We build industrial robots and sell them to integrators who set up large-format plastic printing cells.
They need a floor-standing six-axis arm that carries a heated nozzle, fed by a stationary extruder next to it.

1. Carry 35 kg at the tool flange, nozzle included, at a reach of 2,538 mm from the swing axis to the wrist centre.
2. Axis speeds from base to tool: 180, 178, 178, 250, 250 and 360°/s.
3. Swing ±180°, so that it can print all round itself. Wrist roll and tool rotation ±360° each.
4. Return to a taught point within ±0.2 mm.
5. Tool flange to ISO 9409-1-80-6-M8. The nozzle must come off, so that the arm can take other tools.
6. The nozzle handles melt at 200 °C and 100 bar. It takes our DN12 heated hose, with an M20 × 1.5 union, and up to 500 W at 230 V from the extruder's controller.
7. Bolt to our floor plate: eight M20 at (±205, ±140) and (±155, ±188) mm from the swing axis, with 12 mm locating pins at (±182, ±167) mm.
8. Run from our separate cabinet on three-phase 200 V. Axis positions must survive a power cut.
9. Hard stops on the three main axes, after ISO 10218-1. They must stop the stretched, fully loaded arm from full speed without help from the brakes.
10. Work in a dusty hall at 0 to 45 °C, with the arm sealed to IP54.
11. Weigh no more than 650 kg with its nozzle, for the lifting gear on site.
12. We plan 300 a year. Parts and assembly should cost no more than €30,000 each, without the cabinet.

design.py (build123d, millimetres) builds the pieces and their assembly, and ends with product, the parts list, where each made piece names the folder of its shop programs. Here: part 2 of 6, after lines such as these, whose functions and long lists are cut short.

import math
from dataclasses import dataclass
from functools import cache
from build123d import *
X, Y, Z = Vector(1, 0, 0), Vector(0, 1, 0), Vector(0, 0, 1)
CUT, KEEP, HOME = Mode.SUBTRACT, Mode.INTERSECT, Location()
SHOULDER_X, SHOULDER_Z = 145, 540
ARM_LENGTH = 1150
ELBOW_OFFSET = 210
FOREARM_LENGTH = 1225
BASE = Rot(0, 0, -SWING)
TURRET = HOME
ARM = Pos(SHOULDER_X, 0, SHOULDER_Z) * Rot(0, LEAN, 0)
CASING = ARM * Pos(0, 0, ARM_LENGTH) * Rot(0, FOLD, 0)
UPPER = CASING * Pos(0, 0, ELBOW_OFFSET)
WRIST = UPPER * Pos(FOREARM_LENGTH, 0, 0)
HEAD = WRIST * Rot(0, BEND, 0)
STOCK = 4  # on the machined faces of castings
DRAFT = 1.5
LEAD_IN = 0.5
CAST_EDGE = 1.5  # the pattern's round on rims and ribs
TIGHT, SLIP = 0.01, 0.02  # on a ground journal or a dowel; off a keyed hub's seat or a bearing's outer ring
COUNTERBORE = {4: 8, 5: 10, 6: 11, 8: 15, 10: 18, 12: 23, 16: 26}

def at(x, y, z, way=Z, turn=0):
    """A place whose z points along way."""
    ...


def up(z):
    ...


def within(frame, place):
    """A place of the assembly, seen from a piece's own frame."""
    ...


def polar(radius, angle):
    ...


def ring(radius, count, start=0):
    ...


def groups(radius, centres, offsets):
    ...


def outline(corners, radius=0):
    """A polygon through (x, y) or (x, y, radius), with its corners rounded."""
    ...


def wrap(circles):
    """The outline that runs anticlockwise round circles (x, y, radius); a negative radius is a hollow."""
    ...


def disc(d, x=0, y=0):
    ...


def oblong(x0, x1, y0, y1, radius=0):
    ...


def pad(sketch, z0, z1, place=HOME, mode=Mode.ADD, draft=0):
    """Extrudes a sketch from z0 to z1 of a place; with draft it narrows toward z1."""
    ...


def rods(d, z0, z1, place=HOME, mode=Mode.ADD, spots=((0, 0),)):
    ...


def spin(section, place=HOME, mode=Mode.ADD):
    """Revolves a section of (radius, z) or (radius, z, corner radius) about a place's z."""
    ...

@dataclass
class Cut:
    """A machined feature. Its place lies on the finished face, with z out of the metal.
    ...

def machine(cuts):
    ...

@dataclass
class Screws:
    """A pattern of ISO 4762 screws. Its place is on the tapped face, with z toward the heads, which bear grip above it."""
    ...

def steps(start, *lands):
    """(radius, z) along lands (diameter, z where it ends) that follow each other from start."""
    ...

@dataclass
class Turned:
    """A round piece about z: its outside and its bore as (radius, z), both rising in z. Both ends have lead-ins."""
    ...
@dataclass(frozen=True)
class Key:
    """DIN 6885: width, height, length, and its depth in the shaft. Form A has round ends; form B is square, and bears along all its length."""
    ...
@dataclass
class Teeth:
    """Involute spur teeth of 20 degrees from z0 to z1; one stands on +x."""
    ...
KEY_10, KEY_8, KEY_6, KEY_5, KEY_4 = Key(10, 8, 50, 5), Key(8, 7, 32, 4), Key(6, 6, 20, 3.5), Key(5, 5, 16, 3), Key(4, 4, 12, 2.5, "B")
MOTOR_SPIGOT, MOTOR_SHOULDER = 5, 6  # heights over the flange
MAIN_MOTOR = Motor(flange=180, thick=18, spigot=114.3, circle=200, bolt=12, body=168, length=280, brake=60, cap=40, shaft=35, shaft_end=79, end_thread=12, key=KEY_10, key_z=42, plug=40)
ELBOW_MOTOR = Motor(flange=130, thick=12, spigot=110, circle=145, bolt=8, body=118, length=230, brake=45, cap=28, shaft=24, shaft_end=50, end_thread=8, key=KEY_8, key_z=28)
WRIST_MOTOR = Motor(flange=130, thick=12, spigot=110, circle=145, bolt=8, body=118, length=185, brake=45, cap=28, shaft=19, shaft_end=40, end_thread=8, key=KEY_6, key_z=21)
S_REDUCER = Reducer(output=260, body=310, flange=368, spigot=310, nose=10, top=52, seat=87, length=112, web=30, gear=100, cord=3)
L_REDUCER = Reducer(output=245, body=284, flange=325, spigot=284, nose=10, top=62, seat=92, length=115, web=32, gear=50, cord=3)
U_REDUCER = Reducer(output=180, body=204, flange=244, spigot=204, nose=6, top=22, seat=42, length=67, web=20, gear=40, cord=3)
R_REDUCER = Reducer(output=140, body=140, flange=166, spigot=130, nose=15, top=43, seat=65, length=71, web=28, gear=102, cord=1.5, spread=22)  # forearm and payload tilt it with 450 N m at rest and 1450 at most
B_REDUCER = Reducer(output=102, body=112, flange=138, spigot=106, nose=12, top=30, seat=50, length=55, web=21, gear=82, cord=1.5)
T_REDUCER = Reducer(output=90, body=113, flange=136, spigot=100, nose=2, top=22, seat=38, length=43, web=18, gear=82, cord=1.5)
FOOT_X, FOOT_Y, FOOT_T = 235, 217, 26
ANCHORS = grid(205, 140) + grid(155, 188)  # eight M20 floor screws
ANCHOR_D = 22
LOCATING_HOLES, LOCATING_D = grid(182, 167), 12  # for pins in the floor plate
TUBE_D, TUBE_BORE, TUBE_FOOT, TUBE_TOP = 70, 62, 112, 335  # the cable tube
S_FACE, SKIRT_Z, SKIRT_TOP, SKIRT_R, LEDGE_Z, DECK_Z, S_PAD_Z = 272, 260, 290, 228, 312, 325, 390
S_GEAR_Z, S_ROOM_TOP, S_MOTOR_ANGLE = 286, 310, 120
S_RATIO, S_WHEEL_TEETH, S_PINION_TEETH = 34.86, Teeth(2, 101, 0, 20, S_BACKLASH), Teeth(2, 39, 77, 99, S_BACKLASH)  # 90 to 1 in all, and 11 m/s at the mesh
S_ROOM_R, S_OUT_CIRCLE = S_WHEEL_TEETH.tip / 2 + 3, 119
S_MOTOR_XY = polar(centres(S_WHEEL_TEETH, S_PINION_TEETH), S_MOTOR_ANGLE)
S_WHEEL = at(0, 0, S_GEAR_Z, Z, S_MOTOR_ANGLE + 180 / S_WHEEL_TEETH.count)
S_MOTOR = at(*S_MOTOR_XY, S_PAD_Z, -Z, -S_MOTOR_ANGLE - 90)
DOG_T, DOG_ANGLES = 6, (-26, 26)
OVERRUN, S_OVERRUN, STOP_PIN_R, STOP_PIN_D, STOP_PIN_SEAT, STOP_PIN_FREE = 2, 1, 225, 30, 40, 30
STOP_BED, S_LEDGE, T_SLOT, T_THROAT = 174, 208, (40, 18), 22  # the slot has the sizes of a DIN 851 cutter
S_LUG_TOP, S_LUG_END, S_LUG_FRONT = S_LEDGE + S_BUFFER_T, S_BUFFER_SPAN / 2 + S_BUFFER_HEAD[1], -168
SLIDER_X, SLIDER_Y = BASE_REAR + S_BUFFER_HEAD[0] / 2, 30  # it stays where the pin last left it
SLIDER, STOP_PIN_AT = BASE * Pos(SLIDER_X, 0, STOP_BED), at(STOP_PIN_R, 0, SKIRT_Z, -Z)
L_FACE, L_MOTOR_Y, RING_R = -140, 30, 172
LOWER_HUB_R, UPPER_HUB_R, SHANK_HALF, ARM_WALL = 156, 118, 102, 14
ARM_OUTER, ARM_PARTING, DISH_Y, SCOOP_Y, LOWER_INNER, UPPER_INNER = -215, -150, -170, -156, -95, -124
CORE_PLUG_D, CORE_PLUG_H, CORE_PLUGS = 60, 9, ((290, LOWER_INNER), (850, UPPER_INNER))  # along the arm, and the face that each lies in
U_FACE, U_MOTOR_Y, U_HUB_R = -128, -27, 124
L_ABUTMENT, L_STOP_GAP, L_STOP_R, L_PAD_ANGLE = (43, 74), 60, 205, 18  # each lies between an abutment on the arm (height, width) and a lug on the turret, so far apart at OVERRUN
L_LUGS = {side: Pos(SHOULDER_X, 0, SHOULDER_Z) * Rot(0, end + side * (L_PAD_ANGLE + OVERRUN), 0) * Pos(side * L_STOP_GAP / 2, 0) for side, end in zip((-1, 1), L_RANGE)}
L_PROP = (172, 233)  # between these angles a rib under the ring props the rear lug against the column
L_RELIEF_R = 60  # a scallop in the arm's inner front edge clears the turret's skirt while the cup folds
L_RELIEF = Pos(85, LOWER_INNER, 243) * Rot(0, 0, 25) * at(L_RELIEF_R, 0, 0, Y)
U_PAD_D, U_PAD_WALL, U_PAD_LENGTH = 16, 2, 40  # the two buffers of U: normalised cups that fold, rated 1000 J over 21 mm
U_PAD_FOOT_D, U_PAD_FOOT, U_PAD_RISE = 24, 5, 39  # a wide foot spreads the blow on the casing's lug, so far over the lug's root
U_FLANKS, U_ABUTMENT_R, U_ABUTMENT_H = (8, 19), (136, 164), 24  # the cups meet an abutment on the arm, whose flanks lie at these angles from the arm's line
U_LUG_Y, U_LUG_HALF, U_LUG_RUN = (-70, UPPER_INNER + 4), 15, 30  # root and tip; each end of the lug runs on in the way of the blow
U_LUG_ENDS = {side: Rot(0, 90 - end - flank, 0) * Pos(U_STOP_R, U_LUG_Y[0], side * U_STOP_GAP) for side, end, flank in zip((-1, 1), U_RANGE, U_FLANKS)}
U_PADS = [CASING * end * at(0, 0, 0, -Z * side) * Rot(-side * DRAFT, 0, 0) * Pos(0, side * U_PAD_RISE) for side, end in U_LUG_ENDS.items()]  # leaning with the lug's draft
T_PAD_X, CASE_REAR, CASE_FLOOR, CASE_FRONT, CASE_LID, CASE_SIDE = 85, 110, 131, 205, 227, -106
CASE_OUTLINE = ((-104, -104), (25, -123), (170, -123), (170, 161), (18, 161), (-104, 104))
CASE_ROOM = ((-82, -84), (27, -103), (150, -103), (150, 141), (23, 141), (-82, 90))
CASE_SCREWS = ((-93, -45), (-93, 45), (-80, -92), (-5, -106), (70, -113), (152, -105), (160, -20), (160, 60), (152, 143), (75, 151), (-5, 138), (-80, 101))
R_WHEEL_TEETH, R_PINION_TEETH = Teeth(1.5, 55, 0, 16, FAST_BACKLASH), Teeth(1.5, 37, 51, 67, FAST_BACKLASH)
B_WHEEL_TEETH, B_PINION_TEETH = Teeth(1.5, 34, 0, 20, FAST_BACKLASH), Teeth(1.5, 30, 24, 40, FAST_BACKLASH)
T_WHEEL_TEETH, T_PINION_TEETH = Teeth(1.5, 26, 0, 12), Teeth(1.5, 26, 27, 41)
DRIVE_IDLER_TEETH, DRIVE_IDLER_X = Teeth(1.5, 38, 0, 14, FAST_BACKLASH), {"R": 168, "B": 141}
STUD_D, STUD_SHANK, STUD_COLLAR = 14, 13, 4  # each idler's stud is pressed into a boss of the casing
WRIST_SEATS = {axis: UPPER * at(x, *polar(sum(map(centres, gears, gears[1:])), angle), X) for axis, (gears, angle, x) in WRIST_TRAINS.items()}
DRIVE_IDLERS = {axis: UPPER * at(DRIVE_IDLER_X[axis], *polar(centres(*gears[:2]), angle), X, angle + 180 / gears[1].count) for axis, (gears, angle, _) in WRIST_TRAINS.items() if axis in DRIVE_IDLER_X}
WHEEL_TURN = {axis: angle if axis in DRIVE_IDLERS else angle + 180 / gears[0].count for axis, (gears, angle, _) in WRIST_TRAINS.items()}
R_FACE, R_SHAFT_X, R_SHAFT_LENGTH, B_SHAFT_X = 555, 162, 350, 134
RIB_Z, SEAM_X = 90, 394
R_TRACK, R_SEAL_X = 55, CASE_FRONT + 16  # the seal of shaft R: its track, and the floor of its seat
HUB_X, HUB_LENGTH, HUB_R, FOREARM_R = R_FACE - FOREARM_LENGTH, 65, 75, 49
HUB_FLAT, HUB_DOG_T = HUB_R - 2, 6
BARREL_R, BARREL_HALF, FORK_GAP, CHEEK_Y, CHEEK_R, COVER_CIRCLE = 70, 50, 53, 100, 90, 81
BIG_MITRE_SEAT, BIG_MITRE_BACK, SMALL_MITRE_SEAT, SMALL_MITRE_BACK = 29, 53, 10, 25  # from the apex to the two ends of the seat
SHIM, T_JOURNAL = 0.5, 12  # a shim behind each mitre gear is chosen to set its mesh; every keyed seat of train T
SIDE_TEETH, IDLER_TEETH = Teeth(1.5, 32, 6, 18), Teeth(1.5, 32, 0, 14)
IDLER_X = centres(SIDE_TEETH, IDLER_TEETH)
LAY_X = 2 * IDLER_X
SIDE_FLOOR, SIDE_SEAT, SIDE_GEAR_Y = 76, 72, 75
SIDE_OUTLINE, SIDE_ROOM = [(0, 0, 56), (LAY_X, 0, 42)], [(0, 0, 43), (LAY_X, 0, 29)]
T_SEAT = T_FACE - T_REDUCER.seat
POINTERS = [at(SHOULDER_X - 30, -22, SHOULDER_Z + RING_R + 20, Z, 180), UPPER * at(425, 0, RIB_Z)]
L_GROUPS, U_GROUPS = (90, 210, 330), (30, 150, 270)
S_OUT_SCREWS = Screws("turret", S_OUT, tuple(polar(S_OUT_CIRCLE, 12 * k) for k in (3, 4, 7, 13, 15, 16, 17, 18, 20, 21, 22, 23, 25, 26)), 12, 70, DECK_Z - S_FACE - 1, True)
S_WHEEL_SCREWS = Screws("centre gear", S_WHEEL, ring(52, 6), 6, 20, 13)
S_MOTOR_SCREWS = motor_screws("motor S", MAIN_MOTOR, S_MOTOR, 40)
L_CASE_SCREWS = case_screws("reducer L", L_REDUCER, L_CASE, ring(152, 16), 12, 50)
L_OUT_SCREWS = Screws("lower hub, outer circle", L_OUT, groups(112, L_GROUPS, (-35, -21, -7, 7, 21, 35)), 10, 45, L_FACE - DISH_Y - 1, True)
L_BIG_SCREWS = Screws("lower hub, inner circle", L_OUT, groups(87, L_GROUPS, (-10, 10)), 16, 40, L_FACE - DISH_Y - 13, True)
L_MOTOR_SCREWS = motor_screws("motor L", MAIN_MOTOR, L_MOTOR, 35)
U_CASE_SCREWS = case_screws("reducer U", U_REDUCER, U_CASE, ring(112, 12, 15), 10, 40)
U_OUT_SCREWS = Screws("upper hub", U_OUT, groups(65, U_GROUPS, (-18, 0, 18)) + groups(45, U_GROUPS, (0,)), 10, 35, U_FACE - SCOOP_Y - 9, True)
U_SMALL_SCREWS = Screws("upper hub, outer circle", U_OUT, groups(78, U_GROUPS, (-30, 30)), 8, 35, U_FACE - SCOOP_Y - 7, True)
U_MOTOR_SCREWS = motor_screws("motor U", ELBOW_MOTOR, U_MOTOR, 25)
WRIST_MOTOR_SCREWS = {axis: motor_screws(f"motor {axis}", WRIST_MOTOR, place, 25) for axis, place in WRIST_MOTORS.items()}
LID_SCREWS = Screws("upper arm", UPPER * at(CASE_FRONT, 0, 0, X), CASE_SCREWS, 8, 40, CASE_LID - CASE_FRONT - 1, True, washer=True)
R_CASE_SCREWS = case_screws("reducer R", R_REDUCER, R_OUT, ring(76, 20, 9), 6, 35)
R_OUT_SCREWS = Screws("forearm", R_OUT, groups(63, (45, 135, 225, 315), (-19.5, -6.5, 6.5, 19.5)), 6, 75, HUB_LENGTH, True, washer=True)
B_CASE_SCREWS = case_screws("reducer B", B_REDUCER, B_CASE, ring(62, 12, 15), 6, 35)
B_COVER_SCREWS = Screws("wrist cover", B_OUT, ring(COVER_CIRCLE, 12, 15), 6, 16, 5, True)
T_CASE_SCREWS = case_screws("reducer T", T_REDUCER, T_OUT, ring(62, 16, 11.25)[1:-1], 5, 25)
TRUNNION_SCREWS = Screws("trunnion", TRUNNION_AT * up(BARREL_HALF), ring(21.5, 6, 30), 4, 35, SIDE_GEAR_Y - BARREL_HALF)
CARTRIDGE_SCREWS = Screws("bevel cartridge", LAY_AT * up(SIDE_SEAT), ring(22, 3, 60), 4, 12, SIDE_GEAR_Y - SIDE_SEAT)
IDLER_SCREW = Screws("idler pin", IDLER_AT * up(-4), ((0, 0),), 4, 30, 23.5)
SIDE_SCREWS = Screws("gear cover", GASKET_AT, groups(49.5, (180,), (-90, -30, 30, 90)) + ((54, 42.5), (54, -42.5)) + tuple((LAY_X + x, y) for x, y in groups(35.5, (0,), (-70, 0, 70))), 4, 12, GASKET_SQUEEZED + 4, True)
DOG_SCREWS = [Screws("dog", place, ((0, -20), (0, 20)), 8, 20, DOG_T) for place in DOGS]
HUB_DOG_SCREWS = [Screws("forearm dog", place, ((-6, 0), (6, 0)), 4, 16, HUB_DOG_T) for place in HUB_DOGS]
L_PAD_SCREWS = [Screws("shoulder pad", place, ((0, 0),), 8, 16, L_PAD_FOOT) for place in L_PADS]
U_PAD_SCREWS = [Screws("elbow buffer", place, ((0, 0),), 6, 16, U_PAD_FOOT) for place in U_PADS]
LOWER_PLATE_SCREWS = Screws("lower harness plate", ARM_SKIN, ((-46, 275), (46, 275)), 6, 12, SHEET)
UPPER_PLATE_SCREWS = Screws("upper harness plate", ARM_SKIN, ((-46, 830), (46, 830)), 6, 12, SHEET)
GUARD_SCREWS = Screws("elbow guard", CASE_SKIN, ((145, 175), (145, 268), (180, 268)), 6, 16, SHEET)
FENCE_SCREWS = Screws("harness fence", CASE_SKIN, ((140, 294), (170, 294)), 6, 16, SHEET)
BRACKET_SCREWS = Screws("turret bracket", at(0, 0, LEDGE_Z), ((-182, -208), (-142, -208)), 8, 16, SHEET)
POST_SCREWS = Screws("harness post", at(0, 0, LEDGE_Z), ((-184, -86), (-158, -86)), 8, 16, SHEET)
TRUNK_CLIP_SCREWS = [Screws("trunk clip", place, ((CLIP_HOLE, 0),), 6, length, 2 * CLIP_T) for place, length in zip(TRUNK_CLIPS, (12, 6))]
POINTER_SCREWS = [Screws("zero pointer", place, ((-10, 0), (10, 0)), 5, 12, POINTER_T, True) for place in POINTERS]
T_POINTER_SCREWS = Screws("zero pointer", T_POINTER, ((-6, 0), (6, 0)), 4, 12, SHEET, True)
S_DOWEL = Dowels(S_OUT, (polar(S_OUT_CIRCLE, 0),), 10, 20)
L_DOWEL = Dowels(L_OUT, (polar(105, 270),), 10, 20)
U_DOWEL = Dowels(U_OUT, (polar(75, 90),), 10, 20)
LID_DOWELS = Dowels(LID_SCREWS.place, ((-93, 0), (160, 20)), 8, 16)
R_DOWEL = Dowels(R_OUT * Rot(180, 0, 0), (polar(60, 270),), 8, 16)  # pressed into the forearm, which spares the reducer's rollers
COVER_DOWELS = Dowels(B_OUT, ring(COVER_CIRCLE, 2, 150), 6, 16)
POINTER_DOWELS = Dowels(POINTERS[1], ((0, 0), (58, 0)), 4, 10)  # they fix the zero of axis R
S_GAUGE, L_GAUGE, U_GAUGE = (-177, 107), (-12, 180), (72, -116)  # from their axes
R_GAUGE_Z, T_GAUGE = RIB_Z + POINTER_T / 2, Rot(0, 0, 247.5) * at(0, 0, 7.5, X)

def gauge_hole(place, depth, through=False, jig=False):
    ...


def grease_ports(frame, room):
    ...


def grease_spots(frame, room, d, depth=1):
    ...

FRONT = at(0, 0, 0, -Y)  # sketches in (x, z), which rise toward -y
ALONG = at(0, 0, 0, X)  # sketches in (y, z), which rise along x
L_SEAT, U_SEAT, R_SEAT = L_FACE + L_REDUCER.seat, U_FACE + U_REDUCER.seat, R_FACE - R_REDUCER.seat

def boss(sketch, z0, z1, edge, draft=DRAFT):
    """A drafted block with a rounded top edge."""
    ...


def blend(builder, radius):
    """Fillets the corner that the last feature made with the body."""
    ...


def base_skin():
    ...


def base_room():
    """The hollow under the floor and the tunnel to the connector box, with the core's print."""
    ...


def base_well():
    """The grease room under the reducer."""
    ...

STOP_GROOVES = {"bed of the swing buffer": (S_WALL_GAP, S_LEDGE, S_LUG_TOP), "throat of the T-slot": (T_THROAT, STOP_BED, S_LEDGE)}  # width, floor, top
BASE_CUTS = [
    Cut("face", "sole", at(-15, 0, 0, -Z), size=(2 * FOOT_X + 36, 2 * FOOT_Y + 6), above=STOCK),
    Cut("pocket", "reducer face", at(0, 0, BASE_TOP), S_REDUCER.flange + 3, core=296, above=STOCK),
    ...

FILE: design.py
BASE_JIG = [
    Cut("drill", "floor screws", at(0, 0, 0, -Z), ANCHOR_D, FOOT_T, ANCHORS, through=True),
    Cut("ream", "locating pins", at(0, 0, 0, -Z), LOCATING_D, FOOT_T, LOCATING_HOLES, through=True),
    TRUNK_CLIP_SCREWS[0].tapped(BASE),
    grease_ports(BASE, "S")[0],
]


def make_base():
    with BuildPart() as base:
        add(base_skin())
        add([base_room(), base_well()], mode=CUT)
        for wide, floor, top in (*STOP_GROOVES.values(), (T_SLOT[0], STOP_BED, STOP_BED + T_SLOT[1])):
            pad(oblong(-wide / 2, wide / 2, -S_LUG_END - 4, S_LUG_END + 4), floor, top, Pos(SLIDER_X, 0), CUT)
        machine(BASE_CUTS + BASE_JIG)
    return base.part


SHOULDER = at(SHOULDER_X, 0, SHOULDER_Z, Y, -90)
TURRET_SOLE, S_PAD = SKIRT_Z - STOCK, at(*S_MOTOR_XY, 0, Z, S_MOTOR_ANGLE)
COLUMN = (  # z, x0, x1, y0, y1, radius
    (SKIRT_TOP - 8, 40, 216, -104, 104, 80),
    (310, 48, 214, -76, 86, 60),
    (340, 54, 216, -51, 62, 42),
    (380, 48, 232, -35, 36, 28),
    (430, 30, 258, -34, 8, 18),
    (470, 22, 268, -34, 0, 15),
)
# The column's hollow opens under the skirt, and ends 20 mm below the grease room of axis L
COLUMN_HOLLOW = ((266, 150, 192, -36, 36, 14), (300, 130, 196, -44, 48, 26), (325, 110, 196, -38, 46, 26), (350, 90, 198, -26, 33, 20), (378, 90, 200, -19, 16, 12))


def turret_post():
    """The column, and the ring that carries axis L."""
    with BuildPart() as post:
        loft([up(z) * oblong(*sides) for z, *sides in COLUMN])
        spin([(0, L_SEAT - STOCK), (RING_R, L_SEAT - STOCK), (RING_R, 4, 22), (134, L_MOTOR_Y + STOCK), (0, L_MOTOR_Y + STOCK)], SHOULDER)
        blend(post, 8)
        for side, lug in L_LUGS.items():  # each stop lug stands on a root that spreads along the ring
            loft([lug * FRONT * up(y) * outline([(side * x, z) for x, z in ((1, 145), (1, top), (50, top - 22), (85, 105))], 5) for y, top in ((4, 176), (46, L_STOP_R + 18))])
            add(lug * FRONT * boss(outline([(side * x, z) for x, z in ((0, RING_R), (0, L_STOP_R + 37), (26, L_STOP_R + 35), (52, L_STOP_R + 5), (52, RING_R - 14))], 4), 44, -LOWER_INNER - 3, 2, 0))
        prop = outline([(RING_R - 4, -20), (RING_R - 4, L_SEAT - 3), (RING_R + 5, L_SEAT - 3), (RING_R + 6, -70, 3), (L_STOP_R + 3, -70, 3), (L_STOP_R + 4, -42, 3)])
        revolve(SHOULDER * Rot(0, 0, L_PROP[0]) * (Plane.XZ * prop), Axis(SHOULDER), L_PROP[1] - L_PROP[0])
        add(boss(oblong(SHOULDER_X - 56, SHOULDER_X - 4, -41, -3, 6), SHOULDER_Z + 150, POINTERS[0].position.Z, 2))  # pad for the pointer
    return post.part


def turret_nose():
    """It holds the stop pin, and slopes up to the column as a rib."""
    with BuildPart() as nose:
        pad(oblong(180, 265, -33, 33, 20), TURRET_SOLE, 400, draft=DRAFT)
        pad(outline([(170, 345), (220, 345, 20), (275, 290), (275, 410), (170, 410)]), -40, 40, FRONT, CUT)
        fillet(nose.edges().filter_by(lambda e: e.bounding_box().min.Z > SKIRT_TOP), 6)
    return nose.part


@cache
def turret_skin():
    pads = (
        (boss(oblong(-88, 96, -192, -100, 14), SKIRT_TOP - 5, DECK_Z - 5, 5, 6), 5),  # step between the dogs
        (boss(oblong(-205, -122, -228, -50, 16), TURRET_SOLE, LEDGE_Z, 4), 4),  # ledge for the harness brackets
        (Rot(0, 0, -48.5) * boss(oblong(180, SKIRT_R + 16, -28, 28, 12), TURRET_SOLE, SKIRT_TOP + 10, 5), 4),  # zero-mark pad
        (turret_nose(), 5),
        (S_PAD * boss(oblong(-92, 92, -92, 92, 38), TURRET_SOLE, S_PAD_Z + STOCK, 2), 8),  # seat of motor S
    )
    with BuildPart() as turret:
        spin([(0, TURRET_SOLE), (SKIRT_R, TURRET_SOLE), (SKIRT_R - 1, SKIRT_TOP, 6), (172, SKIRT_TOP, 20), (140, DECK_Z, 14), (0, DECK_Z)], Rot(0, 0, S_MOTOR_ANGLE))  # skirt and deck
        for block, radius in pads:
            add(block)
            blend(turret, radius)
        add(turret_post())
        for angle in DOG_ANGLES:
            add(Rot(0, 0, angle) * boss(oblong(-21, 21, -SKIRT_R - 3, -186, 5), TURRET_SOLE, SKIRT_TOP + 35, 2))
    return turret.part


@cache
def turret_rooms():
    """The grease rooms of axes S and L and the column's hollow, with their cores' prints."""
    relief = [(0, TURRET_SOLE - 35), (197, TURRET_SOLE - 35), (200, TURRET_SOLE), (199, SKIRT_TOP - 18, 8), (166, SKIRT_TOP - 18, 10), (150, SKIRT_TOP - 3, 5), (138, SKIRT_TOP - 3, 4)]  # under the skirt
    with BuildPart() as rooms:
        spin([*relief, (137, S_FACE - 9), (126, S_FACE - 9), (125, S_FACE - STOCK), (S_ROOM_R + 1, S_FACE - STOCK), (S_ROOM_R, S_ROOM_TOP, 3), (0, S_ROOM_TOP)])  # centre gear
        pad(oblong(110, 215, -80, 80, 10), S_FACE - 1, DECK_Z, Rot(0, 0, S_MOTOR_ANGLE), CUT)  # leaves the floor under the pinion
        add([boss(oblong(-189, -138, -212, -168, 10), TURRET_SOLE - 35, LEDGE_Z - 24, 5), boss(oblong(-190, -150, -180, -68, 10), TURRET_SOLE - 35, LEDGE_Z - 26, 5)])  # under the ledge
        spin([(0, S_GEAR_Z - 5), (51, S_GEAR_Z - 5, 4), (65, S_GEAR_Z + 6, 8), (65, S_PAD_Z - 22, 8), (53, S_PAD_Z - 12, 4), (53, S_PAD_Z + STOCK), (50, S_PAD_Z + 35), (0, S_PAD_Z + 35)], S_PAD)  # pinion
        spin([(0, L_SEAT - 10), (138, L_SEAT - 10), (134, 0, 14), (0, 0)], SHOULDER)
        loft([up(z) * oblong(*sides) for z, *sides in COLUMN_HOLLOW])
    return rooms.part


TURRET_CUTS = [
    Cut("face", "underside", at(15, 0, SKIRT_Z, -Z), size=(500, 484), above=STOCK),
    Cut("pocket", "room over the reducer", at(0, 0, SKIRT_Z, -Z), S_REDUCER.body + 10, S_FACE - SKIRT_Z - 5, core=248),
    Cut("seat", "output seat", at(0, 0, S_FACE - 5, -Z), S_REDUCER.output, 5, core=200),
    Cut("pocket", "way for the cable tube", at(0, 0, S_ROOM_TOP, -Z), TUBE_D + 4, DECK_Z - S_ROOM_TOP + 1),
    Cut("seat", "seal seat", at(0, 0, S_ROOM_TOP, -Z), 90, 10, core=TUBE_D + 4),
    S_OUT_SCREWS.holes(TURRET, DECK_Z - S_FACE, from_behind=True),
    S_DOWEL.over(TURRET),
    Cut("seat", "stop pin", STOP_PIN_AT, STOP_PIN_D, STOP_PIN_SEAT),
    gauge_hole(at(*S_GAUGE, SKIRT_Z, -Z), SKIRT_TOP - SKIRT_Z, through=True),
    Cut("face", "motor face S", S_MOTOR * Rot(180, 0, 0), size=(182, 182), above=STOCK),
    Cut("seat", "motor seat S", S_MOTOR * Rot(180, 0, 0), MAIN_MOTOR.spigot, MOTOR_SPIGOT + 1, core=104),
    S_MOTOR_SCREWS.tapped(TURRET),
    S_OUT_SCREWS.sunk(TURRET, 1, above=S_PAD_Z - DECK_Z + STOCK),
    grease_spots(TURRET, "S", COUNTERBORE[12])[1],
    Cut("pocket", "reducer face L", L_CASE_SCREWS.place, 2 * RING_R + 1, core=272, above=10),
    Cut("seat", "reducer seat L", L_CASE_SCREWS.place, L_REDUCER.spigot, 25, core=268, sealed=True),
    Cut("face", "motor face L", L_MOTOR_SCREWS.place, 284, above=STOCK),
    Cut("seat", "motor seat L", L_MOTOR_SCREWS.place, MAIN_MOTOR.spigot, MOTOR_SPIGOT + 1),
    Cut("pocket", "way for the input gear", L_MOTOR_SCREWS.place * up(-MOTOR_SPIGOT - 1), 60, L_MOTOR_Y - MOTOR_SPIGOT),
    Cut("seat", "seal seat L", L_MOTOR_SCREWS.place * up(-MOTOR_SPIGOT - 1), 72, 12, core=60),
]
TURRET_JIG = [
    L_CASE_SCREWS.tapped(TURRET),
    L_MOTOR_SCREWS.tapped(TURRET),
    *[screws.tapped(TURRET) for screws in (*DOG_SCREWS, BRACKET_SCREWS, POST_SCREWS, POINTER_SCREWS[0])],
    grease_ports(TURRET, "S")[1],
    *grease_ports(TURRET, "L"),
    gauge_hole(at(SHOULDER_X + L_GAUGE[0], -41, SHOULDER_Z + L_GAUGE[1], -Y), 38, through=True),
    Cut("tap", "seats for further dogs", up(SKIRT_TOP), 8, 12, groups(214, (270,), (-15, 0, 15, 63))),
]


def make_turret():
    with BuildPart() as turret:
        add(turret_skin())
        add(turret_rooms(), mode=CUT)
        machine(TURRET_CUTS + TURRET_JIG)
    return turret.part


SIDEWAYS = Plane(origin=(0, 0, 0), x_dir=Z, z_dir=-X).location  # sketches in (z, y)
ARM_BACK = ((ARM_LENGTH + 130, UPPER_INNER), (660, UPPER_INNER, 200), (535, -84, 200), (370, LOWER_INNER, 600), (-170, LOWER_INNER))  # the side toward the turret
ARM_LUGS = ((-138, -90, 180, 225), (-176, -140, -56, -26), (-124, -90, 950, 995))
RIM_BOSSES, RIM_BOSS_Y = groups(143, (0,), (182, 298, 358)), -202
L_JACKS, U_JACKS = groups(103, L_GROUPS, (0,)), groups(82, U_GROUPS, (0,))


@cache
def arm_skin():
    waist = [(SHANK_HALF + 260, 228, -260), (SHANK_HALF + 400, ARM_LENGTH - 145, -400)]
    plan = wrap([(0, 0, LOWER_HUB_R), *waist, (0, ARM_LENGTH, UPPER_HUB_R), *[(-x, z, r) for x, z, r in waist[::-1]]])
    scoop = wrap([(0, ARM_LENGTH, 122), (220, ARM_LENGTH + 130, 122), (-220, ARM_LENGTH + 130, 122)])
    flank = [tuple(Vector(-L_STOP_GAP / 2, L_STOP_R + side * L_ABUTMENT[1] / 2).rotate(Axis.Z, -L_PAD_ANGLE))[:2] for side in (-1, 1)]
    wedge = [polar(radius, angle - 90) for angle, side in zip(U_FLANKS, (1, -1)) for radius in U_ABUTMENT_R[::side]]
    with BuildPart() as arm:
        pad(plan, -ARM_PARTING, -ARM_OUTER + 5, FRONT, draft=DRAFT)
        pad(plan, -ARM_PARTING, 75, FRONT, draft=DRAFT)
        pad(outline([(-170, -200), (40, -200, 600), (215, ARM_OUTER, 600), (ARM_LENGTH + 130, ARM_OUTER), *ARM_BACK]), -200, 200, SIDEWAYS, KEEP)
        fillet(arm.edges().filter_by(lambda e: e.bounding_box().max.Y < ARM_PARTING - 10), 20)
        fillet(arm.edges().filter_by(lambda e: e.bounding_box().min.Y > ARM_PARTING + 10), 7)
        add(FRONT * boss(scoop, -ARM_OUTER + 5, -SCOOP_Y, 14, 20), mode=CUT)  # the upper hub's face
        blend(arm, CAST_EDGE)
        for lug in ARM_LUGS:
            add([FRONT * boss(oblong(*lug, 6), -ARM_PARTING, -ARM_PARTING + way * 22, 3, 3) for way in (1, -1)])
        add([FRONT * boss(disc(22, *spot), -DISH_Y, -RIM_BOSS_Y, 2, 3) for spot in RIM_BOSSES])
        add([FRONT * boss(disc(44, -18, ARM_LENGTH + 102), -ARM_PARTING, y, 2, 3) for y in (-SCOOP_Y - 1, 130)])  # boss on the upper hub
        spin([(0, -DISH_Y), (128, -DISH_Y, 6), (134, -ARM_OUTER + 5), (0, -ARM_OUTER + 5)], FRONT * Rot(0, 0, 90), CUT)  # the lower hub's dish
        blend(arm, CAST_EDGE)
        spin([(0, L_FACE + STOCK), (118, L_FACE + STOCK), (119, L_FACE + 9), (141, L_FACE + 9, 3), (143, LOWER_INNER + 5), (0, LOWER_INNER + 5)], at(0, 0, 0, Y), CUT)
        add(FRONT * boss(outline([*flank, *[(-x, z) for x, z in flank[::-1]]], 4), 1 - LOWER_INNER, -LOWER_INNER - L_ABUTMENT[0], 2))  # abutment of the shoulder's pads
        rods(2 * L_RELIEF_R, -L_RELIEF_R, L_RELIEF_R / 2, L_RELIEF, CUT)
        blend(arm, 4)
        add(up(ARM_LENGTH) * FRONT * boss(outline(wedge, 2), 1 - UPPER_INNER, -UPPER_INNER - U_ABUTMENT_H, 2))  # abutment of the elbow's buffers
        blend(arm, 3)
    return arm.part

@cache
def arm_room():
    """The shank's hollow, with the core's two prints."""
    side = [(84, 151, 14), (SHANK_HALF + 260, 228, -260 - ARM_WALL), (SHANK_HALF - ARM_WALL - 14, 1022, 14)]
    with BuildPart() as room:
        pad(wrap([(0, 0, -158), *side, (0, ARM_LENGTH, -133), *[(-x, z, r) for x, z, r in side[::-1]]]), 70, -ARM_OUTER - ARM_WALL, FRONT)
        pad(outline([(-170, -230), (ARM_LENGTH + 130, -230), *[(z, y - ARM_WALL, *r) for z, y, *r in ARM_BACK]]), -200, 200, SIDEWAYS, KEEP)
        fillet(room.edges().filter_by(Axis.Y, reverse=True), 12)
        rods(2 * (L_RELIEF_R + ARM_WALL), -L_RELIEF_R, L_RELIEF_R / 2, L_RELIEF, CUT)
        for z, y in CORE_PLUGS:
            spin([(0, y - 20), (CORE_PLUG_D / 2 - 3, y - 20), (CORE_PLUG_D / 2 - 6, y + 45), (0, y + 45)], at(0, 0, z, Y))
    return room.part


ARM_CUTS = [
    Cut("pocket", "room round reducer L", at(0, LOWER_INNER, 0, Y), L_REDUCER.body + 6, LOWER_INNER - L_FACE - 5, core=234),
    Cut("seat", "output seat L", at(0, L_FACE + 5, 0, Y), L_REDUCER.output, 5),
    Cut("seat", "output seat U", at(0, UPPER_INNER, ARM_LENGTH, Y), U_REDUCER.output, UPPER_INNER - U_FACE),
    *[Cut("seat", "core plug", at(0, y, z, Y), CORE_PLUG_D, CORE_PLUG_H + 1, core=CORE_PLUG_D - 10) for z, y in CORE_PLUGS],
    L_OUT_SCREWS.sunk(ARM, 1),
    L_BIG_SCREWS.sunk(ARM, 13),
    U_OUT_SCREWS.sunk(ARM, 9),
    U_SMALL_SCREWS.sunk(ARM, 7),
]
ARM_JIG = [
    *[screws.holes(ARM, from_behind=True) for screws in (L_OUT_SCREWS, L_BIG_SCREWS, U_OUT_SCREWS, U_SMALL_SCREWS)],
    L_DOWEL.over(ARM, jig=True),
    U_DOWEL.over(ARM, jig=True),
    *[screws.tapped(ARM) for screws in L_PAD_SCREWS],
    gauge_hole(at(L_GAUGE[0], LOWER_INNER + L_ABUTMENT[0], L_GAUGE[1], Y), 12, jig=True),
    gauge_hole(at(U_GAUGE[0], UPPER_INNER, ARM_LENGTH + U_GAUGE[1], Y), 10, jig=True),
    Cut("tap", "rim bosses", at(0, RIM_BOSS_Y, 0, -Y), 8, 14, RIM_BOSSES),
    Cut("tap", "jacking holes L", at(0, DISH_Y, 0, -Y), 8, L_FACE - DISH_Y, L_JACKS, through=True),
    Cut("tap", "jacking holes U", at(0, SCOOP_Y, ARM_LENGTH, -Y), 8, U_FACE - SCOOP_Y, U_JACKS, through=True),
    LOWER_PLATE_SCREWS.tapped(ARM, ARM_WALL),
    UPPER_PLATE_SCREWS.tapped(ARM, ARM_WALL),
]


def make_lower_arm():
    with BuildPart() as arm:
        add(arm_skin())
        add(arm_room(), mode=CUT)
        machine(ARM_CUTS + ARM_JIG)
    return arm.part


GEAR_CASE, CASE_BOSS = up(ELBOW_OFFSET) * ALONG, (144, 142)
CORBEL = ((-45, 125, 160, -70, -42, 12), (20, 118, 184, -70, 0, 16), (65, 116, 196, -70, 58, 20), (112, 116, 200, -70, 145, 22))  # under the gear case: z, x0, x1, y0, y1, radius
# The haunch carries the gear case's near wall and the pad of motor T down into the neck, which then has 35 MPa at the peak torque of axis U and 60 at that of axis S
HAUNCH = ((0, 138, 176, -82, -60, 6), (50, 122, 194, -93, -40, 8), (100, 92, 200, -101, 2, 10), (152, 88, 201, -102, 18, 10))
COLLAR_Y, NECK_CORES = 24, ((25, 92, 98), (21, 114, 66))  # two cored holes thin the neck: diameter, x, z


def casing_web():
    """From the hub up to the pad of motor T. On the far side it rises round motor U as a collar, which bears the swing of axis S."""
    with BuildPart() as web:
        pad(wrap([(0, 0, U_HUB_R - 7), (104, 15, 28), (120, 156, 10), (96, 156, 10), (58, 146, -28), (5, 80, 40)]), -COLLAR_Y, 82, FRONT)
        pad(outline([(-130, U_MOTOR_Y - 14), (-40, U_MOTOR_Y - 2, 100), (85, COLLAR_Y - 1, 100), (230, COLLAR_Y - 1), (230, 40), (-130, 40)]), -200, 200, Rot(0, -50, 0), CUT)
        fillet(web.edges().filter_by(Axis.Y, reverse=True), 5)
        add(at(0, 0, 0, Y) * boss(disc(212), COLLAR_Y, U_MOTOR_Y - 2, 5), mode=CUT)
    return web.part


@cache
def casing_skin():
    t_motor = within(CASING, WRIST_SEATS["T"]).position.Y
    lug = [(end * Pos(x, 0, side * z)).position for side, end in U_LUG_ENDS.items() for x, z in ((-U_LUG_HALF, 0), (U_LUG_HALF, 0), (U_LUG_HALF, U_LUG_RUN))[::side]]
    with BuildPart() as neck:
        pad(wrap([(0, 0, U_HUB_R), (148, -42, 20), (182, 45, 16), (184, 118, 10), (128, 118, 10), (88, 130, -30)]), -U_MOTOR_Y + 8, -U_SEAT - 3, FRONT)
        fillet(neck.edges().filter_by(Axis.Y, reverse=True), 6)
        loft([up(z) * oblong(*sides) for z, *sides in HAUNCH])
        blend(neck, 8)
    with BuildPart() as casing:
        loft([up(z) * oblong(*sides) for z, *sides in CORBEL])
        add(GEAR_CASE * boss(outline(CASE_OUTLINE, 28), CASE_FRONT + STOCK, CASE_REAR - STOCK, 3, 1.2))
        blend(casing, 8)
        add(casing_web())
        blend(casing, 3)
        add(neck.part)
        spin([(0, U_SEAT - STOCK), (U_HUB_R - 1, U_SEAT - STOCK), (U_HUB_R - 1, U_SEAT + 20), (100, U_SEAT + 20), (100, U_MOTOR_Y + STOCK), (0, U_MOTOR_Y + STOCK)], at(0, 0, 0, Y))
        add(FRONT * boss(disc(U_REDUCER.spigot - 2 * STOCK), STOCK - U_SEAT, -U_SEAT - 30, 5), mode=CUT)  # room for reducer U
        add(FRONT * boss(outline([(139, 12), (163, 12), (171, 88), (138, 88)], 10), -150, 66, 4, 0.5), mode=CUT)  # the corbel is two ribs
        add([FRONT * boss(disc(*core), -85, 60, 6, 0.5) for core in NECK_CORES], mode=CUT)
        add(GEAR_CASE * boss(oblong(t_motor - 66, t_motor + 66, -66, 66, 12), CASE_FLOOR - 5, T_PAD_X - STOCK, 2))  # pad for motor T
        pad(oblong(128, 196, 162, 304, 8), 70, -CASE_SIDE + STOCK, FRONT)  # pad for the guards
        add(FRONT * boss(disc(26, *CASE_BOSS), 90, -CASE_SIDE - 0.5, 1))
        for place in U_PADS:
            rods(U_PAD_FOOT_D + 4, -2, U_PAD_LENGTH, within(CASING, place), CUT)  # room for a buffer's foot and its folds
            blend(casing, CAST_EDGE)
        add(FRONT * boss(outline([(corner.X, corner.Z) for corner in lug], 4), -U_LUG_Y[0], -U_LUG_Y[1], CAST_EDGE))  # lug for the elbow's buffers
        add(boss(oblong(134, 160, -76, -43, 6), -45, -98, 3))  # zero-mark lug
        add(FRONT * boss(wrap([(58, -93, 20), (*U_GAUGE, 11)]), 50, -U_SEAT - 4, 3, 0))  # ear for the gauge pin
    return casing.part


STUD_FACES = [within(CASING, place * up(-STUD_COLLAR)) for place in DRIVE_IDLERS.values()]


def gear_room():
    with BuildPart() as room:
        add(GEAR_CASE * boss(outline(CASE_ROOM, 30), CASE_FRONT + STOCK, CASE_FLOOR, 5, 0))
        rods(50, CASE_REAR + 4, CASE_FLOOR + 1, GEAR_CASE)  # for wheel T
        rods(22, CASE_REAR - 2, CASE_FLOOR, GEAR_CASE)  # for its end screw
        for face in STUD_FACES:
            floor = CASE_FLOOR - face.position.X
            spin([(0, floor - 1), (20, floor - 1), (20, floor), (15 - floor / 25, floor, 3), (15, 2, 1), (0, 2)], face, CUT)  # boss for an idler
    return room.part


def motor_bores(axis, opening):
    face = within(CASING, WRIST_MOTOR_SCREWS[axis].place)
    return [
        Cut("pocket", f"way for pinion {axis}", face, opening, CASE_FLOOR - face.position.X + 6),
        Cut("seat", f"motor seat {axis}", face, WRIST_MOTOR.spigot, MOTOR_SPIGOT + 1, core=opening),
    ]


U_MOTOR_FACE = within(CASING, U_MOTOR_SCREWS.place)
CASING_CUTS = [
    Cut("face", "joint to the upper arm", GEAR_CASE * Pos(33, 19, CASE_FRONT), size=(280, 290), above=STOCK),
    LID_SCREWS.tapped(CASING),
    LID_DOWELS.below(CASING),
    *[cut for face in STUD_FACES for cut in (Cut("spot", "idler boss", face * up(2), 34, 2), Cut("ream", "idler stud", face, STUD_D, STUD_SHANK + 0.5))],
    Cut("face", "motor face T", within(CASING, WRIST_MOTOR_SCREWS["T"].place) * Rot(0, 0, 90), size=(134, 134), above=STOCK),
    Cut("face", "motor faces R and B", at(CASE_REAR, 102.5, ELBOW_OFFSET + 19, -X, 90), size=(290, 150), above=STOCK),
    *[cut for axis, opening in (("R", 64), ("B", 54), ("T", 50)) for cut in motor_bores(axis, opening)],
    Cut("pocket", "reducer face", at(0, U_SEAT, 0, -Y), 2 * U_HUB_R, above=STOCK),
    Cut("seat", "reducer seat", at(0, U_SEAT, 0, -Y), U_REDUCER.spigot, 34, sealed=True),
    gauge_hole(at(U_GAUGE[0], U_SEAT + 4, U_GAUGE[1], -Y), 32, through=True),
    Cut("face", "guard pad", at(162, CASE_SIDE, 233, -Y), size=(72, 146), above=STOCK),
    U_CASE_SCREWS.tapped(CASING),
    GUARD_SCREWS.tapped(CASING),
    FENCE_SCREWS.tapped(CASING),
    Cut("pocket", "motor face U", U_MOTOR_FACE, 202, above=STOCK),
    Cut("seat", "motor seat U", U_MOTOR_FACE, ELBOW_MOTOR.spigot, MOTOR_SPIGOT + 1),
    Cut("pocket", "way for the input gear", U_MOTOR_FACE * up(-MOTOR_SPIGOT - 1), 50, 20),
    Cut("seat", "seal seat", U_MOTOR_FACE * up(-MOTOR_SPIGOT - 1), 62, 10, core=50),
]
CASING_JIG = [
    *[screws.tapped(CASING) for screws in (U_MOTOR_SCREWS, *WRIST_MOTOR_SCREWS.values(), *U_PAD_SCREWS)],
    *grease_ports(CASING, "U"),
    Cut("tap", "side boss", at(0, CASE_SIDE + 0.5, 0, -Y), 8, 10, (CASE_BOSS,)),
    Cut("tap", "cable tie seats", at(0, CASE_SIDE + 1, 0, -Y), 4, 6, ((106, 196), (106, 224))),
]


def make_casing():
    with BuildPart() as casing:
        add(casing_skin())
        add(gear_room(), mode=CUT)
        machine(CASING_CUTS + CASING_JIG)
    return casing.part


@cache
def upper_arm_skin():
    tip = R_REDUCER.flange / 2
    with BuildPart() as arm:
        add(ALONG * boss(outline(CASE_OUTLINE, 28), CASE_FRONT - STOCK, CASE_LID, 2))
        spin([(0, CASE_FRONT), (tip + 6, CASE_FRONT), (tip + 2.6, SEAM_X), (tip + 1.8, SEAM_X + 0.8), (tip, R_SEAT + STOCK), (0, R_SEAT + STOCK)], ALONG)
        blend(arm, 5)
        pad(oblong(-11, 11, 70, RIB_Z + 8, 3), CASE_FRONT, R_SEAT + STOCK, ALONG, draft=1.1)  # spine
        add(ALONG * boss(oblong(-93, -66, 88, 122, 4), CASE_FRONT - STOCK, CASE_LID - 1, 2))  # ear for prising the joint open
        for angle in (0, 45):
            loft([ALONG * Rot(0, 0, angle) * up(x) * oblong(70, reach, -half, half, 3) for x, reach, half in ((CASE_LID - 2, 148, 8), (CASE_LID + 95, 82, 5))])  # gusset
    return arm.part


@cache
def upper_arm_room():
    with BuildPart() as room:
        spin([(0, CASE_FRONT - 45), (24, CASE_FRONT - 45), (26, CASE_FRONT - STOCK), (26, CASE_LID), (77, CASE_LID, 10), (74, R_SEAT - 45, 10), (61, R_SEAT - 24, 5), (61, R_SEAT + STOCK), (58, R_SEAT + 45), (0, R_SEAT + 45)], ALONG)
    return room.part


UPPER_ARM_CUTS = [
    Cut("face", "joint to the casing", at(CASE_FRONT, 33, 19, -X), size=(280, 290), above=STOCK),
    Cut("pocket", "way for the shafts", at(CASE_FRONT, 0, 0, -X), 59, CASE_LID - CASE_FRONT + 1, core=50),
    Cut("seat", "bearing seat", at(CASE_FRONT, 0, 0, -X), 65, 7, core=59),
    Cut("seat", "seal seat", at(CASE_FRONT + 7, 0, 0, -X), 63, R_SEAL_X - CASE_FRONT - 7, core=59),
    Cut("face", "reducer face", at(R_SEAT, 0, 0, X), 192, core=118, above=STOCK),
    Cut("seat", "reducer seat", at(R_SEAT, 0, 0, X), R_REDUCER.spigot, 8, core=120),
    R_CASE_SCREWS.tapped(UPPER),
    Cut("spot", "upper arm screws", at(CASE_LID, 0, 0, X), 20, 1, CASE_SCREWS, above=1),
    *grease_spots(UPPER, "gears", 20),
    Cut("face", "spine", at((CASE_LID + 45 + R_SEAT + 2) / 2, 0, RIB_Z, Z, 90), size=(26, R_SEAT + 2 - CASE_LID - 45), above=8),
    POINTER_DOWELS.below(UPPER),
]
UPPER_ARM_JIG = [LID_SCREWS.holes(UPPER, CASE_LID - CASE_FRONT, from_behind=True), LID_DOWELS.over(UPPER, jig=True), POINTER_SCREWS[1].tapped(UPPER), *grease_ports(UPPER, "gears")]


def make_upper_arm():
    with BuildPart() as arm:
        add(upper_arm_skin())
        add(upper_arm_room(), mode=CUT)
        machine(UPPER_ARM_CUTS + UPPER_ARM_JIG)
    return arm.part


NECK = ((-185, 49, 49), (-170, 48.5, 48), (-145, 46, 43), (-120, 43, 39), (-95, 42, 38), (-70, 42, 38), (-40, 42, 38))  # x, half width, half height
FOREARM_BOSSES = ((-400, 64, 36), (-203, 36, 14))  # x, length at the foot, slope
BOSS_Z = 63
LOW_PAD_X, LOW_PAD_Z = -350, -53
LAND_X, LAND_R = HUB_X + 24, HUB_R + 2  # the four ribs run on over the hub as lands


@cache
def forearm_skin():
    rib_x = HUB_X + HUB_LENGTH
    with BuildPart() as ribs:
        spin([(0, LAND_X), (HUB_R - 1, LAND_X), (LAND_R, LAND_X + 4), (LAND_R, rib_x + 1), (FOREARM_R - 2, rib_x + 145), (0, rib_x + 145)], ALONG * Rot(0, 0, 45))
        pad(outline([tuple(Vector(x, y).rotate(Axis.Z, turn))[:2] for turn in (0, 90, 180, 270) for x, y in ((88, -10), (88, 10), (19, 19))]), HUB_X, rib_x + 150, ALONG, KEEP)
        fillet(ribs.edges(Select.NEW).filter_by(lambda e: abs((e @ 1 - e @ 0).X) > 1), CAST_EDGE)
    with BuildPart() as arm:
        loft([ALONG * up(x) * Face(Wire([Edge.make_ellipse(wide, high)])) for x, wide, high in NECK])
        spin([(0, -BARREL_HALF - STOCK), (BARREL_R - 1, -BARREL_HALF - STOCK), (BARREL_R + 0.3, 0, 150), (BARREL_R - 1, BARREL_HALF + STOCK), (0, BARREL_HALF + STOCK)], at(0, 0, 0, Y))
        blend(arm, 8)
        spin([(0, HUB_X - 5 - STOCK), (HUB_R, HUB_X - 1 - STOCK), (HUB_R, rib_x, CAST_EDGE), (FOREARM_R, rib_x, 5), (FOREARM_R, NECK[0][0]), (0, NECK[0][0])], ALONG)
        add(ribs.part)
        for x, length, slope in FOREARM_BOSSES:  # seats for the user's hose guides
            loft([Pos(x, 0, 40) * oblong(-length / 2 - 6, length / 2 + 6, -18, 18, 10), Pos(x, 0, BOSS_Z) * oblong((slope - length) / 2, (length - slope) / 2, -11, 11, 6)])
        loft([Pos(LOW_PAD_X, 0, -42) * oblong(-24, 24, -18, 18, 10), Pos(LOW_PAD_X, 0, LOW_PAD_Z) * oblong(-14, 14, -11, 11, 6)])  # low pad underneath
        add([FRONT * boss(oblong(HUB_X + 2, HUB_X + 22, HUB_R - 8, R_GAUGE_Z + 7, 4), 0, side * 10, 2) for side in (-1, 1)])  # lug that faces the pointer
    return arm.part


@cache
def forearm_room():
    with BuildPart() as room:
        spin([(0, HUB_X - 50), (41, HUB_X - 50), (41, -178, 40), (29, -118, 40), (29, -72, 6), (17, -72), (17, BARREL_R + 40), (0, BARREL_R + 40)], ALONG)
        spin([(0, -BARREL_HALF - 40), (49, -BARREL_HALF - 40), (50, -42), (53, -38), (53, 39, 6), (0, 39)], at(0, 0, 0, Y, 90))
    return room.part


FOREARM_CUTS = [
    Cut("face", "reducer face B", at(0, -BARREL_HALF, 0, -Y), 2 * BARREL_R + 4, core=96, above=STOCK),
    Cut("seat", "reducer seat B", at(0, -BARREL_HALF, 0, -Y), B_REDUCER.spigot, 6, core=98),
    Cut("face", "trunnion face", at(0, BARREL_HALF, 0, Y), 2 * BARREL_R + 4, above=STOCK),
    Cut("pocket", "way for the trunnion", at(0, BARREL_HALF, 0, Y), 33.5, 12),
    Cut("seat", "trunnion seat", at(0, 39, 0, -Y), 34, 12, core=33.5),  # bored in line with the reducer's seat
    Cut("face", "hub face", at(HUB_X - 3, 0, 0, -X), 2 * HUB_R + 4, core=80, above=STOCK),
    Cut("seat", "output seat R", at(HUB_X - 3, 0, 0, -X), R_REDUCER.output, 3, core=80),
    Cut("spot", "way for the shafts", at(BARREL_R + 1, 0, 0, X), 39, BARREL_R + 75),
    Cut("spot", "mouth of the bearing seat", at(BARREL_R + 1, 0, 0, X), 50, 6),
    Cut("seat", "bearing and cap seats", at(BARREL_R - 5, 0, 0, X), 42, BARREL_R - 5 + BIG_MITRE_BACK + 7, core=39),
    Cut("face", "flat for the dogs", at(HUB_X + HUB_LENGTH / 2, 0, -HUB_FLAT, -Z), size=(HUB_LENGTH + 50, 40), above=LAND_R - HUB_FLAT),
    *grease_spots(WRIST, "B", 16, 11),
]
FOREARM_JIG = [
    B_CASE_SCREWS.tapped(WRIST),
    TRUNNION_SCREWS.tapped(WRIST, BARREL_HALF - 39),
    R_OUT_SCREWS.holes(WRIST, from_behind=True),
    R_DOWEL.below(WRIST, jig=True),
    Cut("tap", "hose guide", at(0, 0, BOSS_Z), 8, 12, tuple((x, 0) for x, *_ in FOREARM_BOSSES)),
    *[screws.tapped(WRIST) for screws in HUB_DOG_SCREWS],
    *grease_ports(WRIST, "B"),
    gauge_hole(at(HUB_X + 2, 0, R_GAUGE_Z, -X), 20, through=True),
    gauge_hole(at(-COVER_CIRCLE, -42.5, 0, -Y), 8, jig=True),
]


def make_forearm():
    with BuildPart() as arm:
        add(forearm_skin())
        add(forearm_room(), mode=CUT)
        machine(FOREARM_CUTS + FOREARM_JIG)
    return arm.part


@cache
def head_blank():
    face, ridge = T_SEAT + STOCK, BARREL_R + 3
    with BuildPart() as head:
        pad(wrap([(0, 0, CHEEK_R), (100, -46, 34), (100, 46, 34)]), -FORK_GAP - 25, CHEEK_Y + STOCK, FRONT)
        spin([(0, -100), (142, -100), (142, 45, 60), (102, 98, 60), (70, face), (0, face)], ALONG, KEEP)  # the bowl down to axis T, with a blunt rim
        fillet(head.edges().filter_by(GeomType.BSPLINE).filter_by(lambda e: abs((e @ 0.5).Z) > 70 and -CHEEK_Y - 3 < (e @ 0.5).Y < FORK_GAP + 24), 12)
        pad(wrap([(0, 0, 73), (-90, 62, 40), (-90, -62, 40)]), -100, face + 1, ALONG, KEEP)  # slimmer toward the gear side
        pad(outline([(-100, -100), (121, -100), (ridge, -30, 12), (ridge, 30, 12), (121, 100), (-100, 100)]), -CHEEK_Y, FORK_GAP, FRONT, CUT)  # the fork
        pad(wrap(SIDE_OUTLINE), FORK_GAP, CHEEK_Y + STOCK, at(0, 0, 0, Y))
        pad(oblong(84, T_SEAT - 2, -12, 12, 5), 60, CHEEK_Y + STOCK, FRONT)  # pad for the pointer
        rods(143, FORK_GAP - 1, CHEEK_Y + 10, FRONT, CUT)  # room for reducer B
        add(ALONG * boss(disc(68), face + 1, 88, 6), mode=CUT)  # grease room T
        add(at(0, 0, 0, Y) * boss(wrap(SIDE_ROOM), CHEEK_Y + STOCK, SIDE_FLOOR + 1, 3), mode=CUT)
    return head.part


HEAD_CUTS = [
    Cut("face", "cover face", at(15, -CHEEK_Y, 0, -Y), size=(216, 186), above=STOCK),
    Cut("seat", "cover seat", at(0, -CHEEK_Y, 0, -Y), 148, 5, core=142),
    B_COVER_SCREWS.tapped(HEAD),
    COVER_DOWELS.below(HEAD),
    gauge_hole(at(-COVER_CIRCLE, -CHEEK_Y, 0, -Y), CHEEK_Y - FORK_GAP, through=True),
    T_POINTER_SCREWS.tapped(HEAD),
    Cut("face", "gear cover face", at(41, CHEEK_Y, 0, Y), size=(200, 118), above=STOCK),
    Cut("seat", "bearing seat", at(0, SIDE_FLOOR + 1, 0, Y), 78, SIDE_FLOOR + 1 - SIDE_SEAT + 10.5),  # the outer ring floats
    Cut("seat", "seal seat", at(0, SIDE_SEAT - 10.5, 0, Y), 72, SIDE_SEAT - 9.5 - FORK_GAP),
    Cut("pocket", "cartridge face", at(LAY_X, SIDE_FLOOR + 1, 0, Y), 55, SIDE_FLOOR + 1 - SIDE_SEAT, above=3),
    Cut("seat", "cartridge seat", at(LAY_X, SIDE_SEAT, 0, Y), 34, SIDE_SEAT - 6),
    Cut("spot", "idler face", at(IDLER_X, SIDE_FLOOR + 1, 0, Y), 15, 1),
    Cut("seat", "idler seat", at(IDLER_X, SIDE_FLOOR, 0, Y), 10, 4),
    IDLER_SCREW.tapped(HEAD),
    CARTRIDGE_SCREWS.tapped(HEAD),
    SIDE_SCREWS.tapped(HEAD),
    Cut("pocket", "reducer face T", at(T_SEAT, 0, 0, X), T_REDUCER.flange + 2, above=17),
    Cut("seat", "reducer seat T", at(T_SEAT, 0, 0, X), T_REDUCER.spigot, 5.5, core=62),
    Cut("spot", "room for the mitre gears", at(88, 0, 0, X), 40, 88 - LAY_X + 18),
    T_CASE_SCREWS.tapped(HEAD),
    *grease_spots(HEAD, "T", 16, 13),
    *grease_ports(HEAD, "T"),
]


def make_wrist_head():
    with BuildPart() as head:
        add(head_blank())
        machine(HEAD_CUTS)
    return head.part


# ---------------------------------------------------------------- gears and shafts

@dataclass
class Gear:
    blank: Turned
    teeth: Teeth
    key: Key = None
    cuts: list = ()

    @property
    def bore(self):
        """Diameter and ends of the seat."""
        r = self.blank.inside[0][0]
        ends = [z for radius, z in self.blank.inside if radius == r]
        return 2 * r, min(ends), max(ends)


def gear(g):
    with BuildPart() as wheel:
        spin(g.blank.section)
        g.teeth.cut()
        if g.key:
            g.key.in_hub(*g.bore)
        if g.cuts:
            machine(g.cuts)
    return wheel.part


def turned(shape, cuts=(), keys=()):
    with BuildPart() as piece:
        spin(shape.section, Rot(0, 0, 180))
        for key, d, z in keys:
            key.in_shaft(d, z)
        if cuts:
            machine(cuts)
    return piece.part


def pinion(motor, teeth, hub_d, washer_room):
    """z = 0 bears on the motor shaft's shoulder; a washer and screw in the shaft's end hold it there."""
    seat = motor.shaft_end - MOTOR_SHOULDER + 1
    return Gear(Turned(steps(0, (hub_d, teeth.z0), (teeth.tip, teeth.z1)), steps(0, (motor.shaft, seat), (washer_room, teeth.z1))), teeth, motor.key)


S_PINION = pinion(MAIN_MOTOR, S_PINION_TEETH, 60, 46)
R_PINION = pinion(WRIST_MOTOR, R_PINION_TEETH, 38, 26)
B_PINION = pinion(WRIST_MOTOR, B_PINION_TEETH, 36, 26)
T_PINION = pinion(WRIST_MOTOR, T_PINION_TEETH, 33, 26)
CENTRE_GEAR = Gear(Turned(steps(0, (S_WHEEL_TEETH.tip, 20)), steps(0, (84, S_WHEEL_SCREWS.grip), (150, 20)), LEAD_IN), S_WHEEL_TEETH, cuts=[S_WHEEL_SCREWS.holes(S_WHEEL)])
R_WHEEL = Gear(Turned(steps(0, (R_WHEEL_TEETH.tip, 16), (66, 36), (55, 38)), steps(0, (50, 38))), R_WHEEL_TEETH, KEY_6)
B_WHEEL = Gear(Turned(steps(0, (B_WHEEL_TEETH.tip, 20)), steps(0, (30, 20))), B_WHEEL_TEETH, KEY_4)
T_WHEEL = Gear(Turned(steps(0, (T_WHEEL_TEETH.tip, 12), (19, 13)), steps(0, (T_JOURNAL, 13))), T_WHEEL_TEETH, KEY_4)
SIDE_GEAR = Gear(Turned(steps(0, (19, 6), (SIDE_TEETH.tip, 18)), steps(0, (T_JOURNAL, 18))), SIDE_TEETH, KEY_4)
IDLER_GEAR = Gear(Turned(steps(0, (IDLER_TEETH.tip, 14)), steps(0, (22, 6), (19, 8), (22, 14))), IDLER_TEETH)
DRIVE_IDLER = Gear(Turned(steps(0, (DRIVE_IDLER_TEETH.tip, 14)), IDLER_GEAR.blank.inside), DRIVE_IDLER_TEETH)

# Three shafts run one inside the other from the casing: R to its reducer, B and T on to the wrist.
# B and T are located at the wrist. Their rear ends float in needle bearings, whose cups and rings are both pressed, and each has a seal on its ring.
# Their seats and shoulders are ground in line and to length after welding. The ring of B may stand 3 mm either way, that of T 1.5 mm.
# Each has a steady bearing, B in reducer R and T in B, and whirls at three times its speed. The front end of B is screwed on once T is inside.
FLOAT = 1
NEEDLES = {"HK3512": (35, 42, 12), "HK1512": (15, 21, 12)}  # DIN 618 drawn cups
RACES = {"HK3512": (30, 35, 26), "HK1512": (T_JOURNAL, 15, 22.5)}  # and their hardened inner rings
B_SEAL_DEPTH, T_SEAL_DEPTH = 18, 16

R_SHAFT = Turned([
    *steps(0, (50 - SLIP, 2.85), (47, 5), (50 - SLIP, 43), (50 + TIGHT, 50)),
    (R_TRACK / 2 - 1, 50),  # a cone leads the seal's lip on
    *steps(53, (R_TRACK, 61), (56, R_SHAFT_LENGTH - 29), (50 - SLIP, R_SHAFT_LENGTH)),
], steps(0, (42, B_SEAL_DEPTH), (39, R_SHAFT_LENGTH)))
R_SHAFT_KEYS = ((KEY_6, 50, B_SEAL_DEPTH + 2 + KEY_6.length / 2), (KEY_6, 50, R_SHAFT_LENGTH - 14))  # the wheel's keyway starts past the seal's seat
B_TUBE_D, B_TUBE_BORE, B_SOCKET, B_FLANGE_D, B_JOINT, B_RACE_Z = 35, 32, 58, 52, 61, 24
B_SHOULDER, B_CLIP_GROOVE = B_RACE_Z + RACES["HK3512"][2], ((30 - SLIP, 2.4), (28.6, 4))
B_STUB = Turned(steps(0, *B_CLIP_GROOVE, (30 - SLIP, B_RACE_Z), (30 + TIGHT, B_SHOULDER), (B_TUBE_D, B_SOCKET), (B_TUBE_BORE - 0.2, B_SOCKET + 10)), steps(0, (21, T_SEAL_DEPTH), (18.5, B_SOCKET + 10)))
B_NOSE = Turned(steps(0, *B_CLIP_GROOVE, (30 - SLIP, 28), (30 + TIGHT, 35), (B_TUBE_D, B_JOINT - 5), (B_FLANGE_D, B_JOINT), (B_TUBE_BORE - SLIP, B_JOINT + 4)), steps(0, (24, 6), (18.5, B_JOINT + 4)))
B_FLANGE = Turned(steps(B_JOINT, (B_FLANGE_D, B_JOINT + 8), (39, B_JOINT + 16)), steps(B_JOINT, (B_TUBE_BORE, B_JOINT + 6), (B_TUBE_D + 0.2, B_JOINT + 16)))
B_STUB_KEYS, B_NOSE_KEYS = ((KEY_4, 30, 15),), ((KEY_5, 30, 17),)
B_STEADY_SEAT, B_STEADY_X = 13, R_FACE - 10
B_COLLAR = Turned(steps(-7, (38, 0), (40 + TIGHT, 7), (43, 10), (38, 17)), steps(-7, (B_TUBE_D + 0.2, 17)))
B_SHAFT_END = FOREARM_LENGTH - SMALL_MITRE_BACK
B_REAR, B_FRONT = UPPER * at(B_SHAFT_X, 0, 0, X, WHEEL_TURN["B"]), UPPER * at(B_SHAFT_END, 0, 0, -X, 180)
B_NOSE_SCREWS = Screws("nose of shaft B", B_FRONT * at(0, 0, B_JOINT, -Z), ring(22, 6, 30), 4, 12, 5)
B_NOSE_CUTS, B_FLANGE_CUTS = [B_NOSE_SCREWS.holes(B_FRONT, from_behind=True)], [B_NOSE_SCREWS.tapped(B_FRONT, 8)]
B_TUBE_LENGTH = B_SHAFT_END - B_SHAFT_X - B_SOCKET - B_JOINT - 6
T_TUBE_D, T_TUBE_BORE, T_OVERHANG, T_SOCKET, T_NECK, T_SPIGOT, T_RACE_Z = 18, 15, 14.5, 94.5, 15, 12, 12.5
T_SHOULDER, T_WELD_END = T_RACE_Z + RACES["HK1512"][2], ((T_NECK, T_SOCKET - 4), (T_TUBE_D, T_SOCKET), (T_TUBE_BORE - 0.2, T_SOCKET + T_SPIGOT))
T_STUB = Turned(steps(0, (T_JOURNAL - SLIP, T_OVERHANG), (T_JOURNAL + TIGHT, T_OVERHANG + 6), *T_WELD_END))
T_TAIL = Turned(steps(0, (T_JOURNAL - SLIP, T_RACE_Z), (T_JOURNAL + TIGHT, T_SHOULDER), *T_WELD_END))
T_MIDDLE_HALF = 10
T_MIDDLE = Turned(steps(-T_MIDDLE_HALF - T_SPIGOT, (T_TUBE_BORE - 0.2, -T_MIDDLE_HALF), (T_TUBE_D, -3), (20 + TIGHT, 2), (22, 5), (T_TUBE_D, T_MIDDLE_HALF), (T_TUBE_BORE - 0.2, T_MIDDLE_HALF + T_SPIGOT)))
T_STUB_KEYS, T_STUB_CUTS = ((KEY_4, T_JOURNAL, KEY_4.length / 2),), [Cut("tap", "end screw", at(0, 0, 0, -Z), 4, 8)]
T_STEADY_Z = (B_SHAFT_END - B_SHAFT_X) / 2
T_TUBE_LENGTH = T_STEADY_Z - T_MIDDLE_HALF - T_SOCKET + T_OVERHANG
STEADY_RING, STEADY_RINGS = (29.5, 1.5), (-5, 5)  # two O-rings centre the steady's sleeve in the drawn bore of B, turn it along and damp it
STEADY_GROOVES = [land for z in STEADY_RINGS for land in ((B_TUBE_BORE - 0.4, z - 1), (STEADY_RING[0], z + 1))]
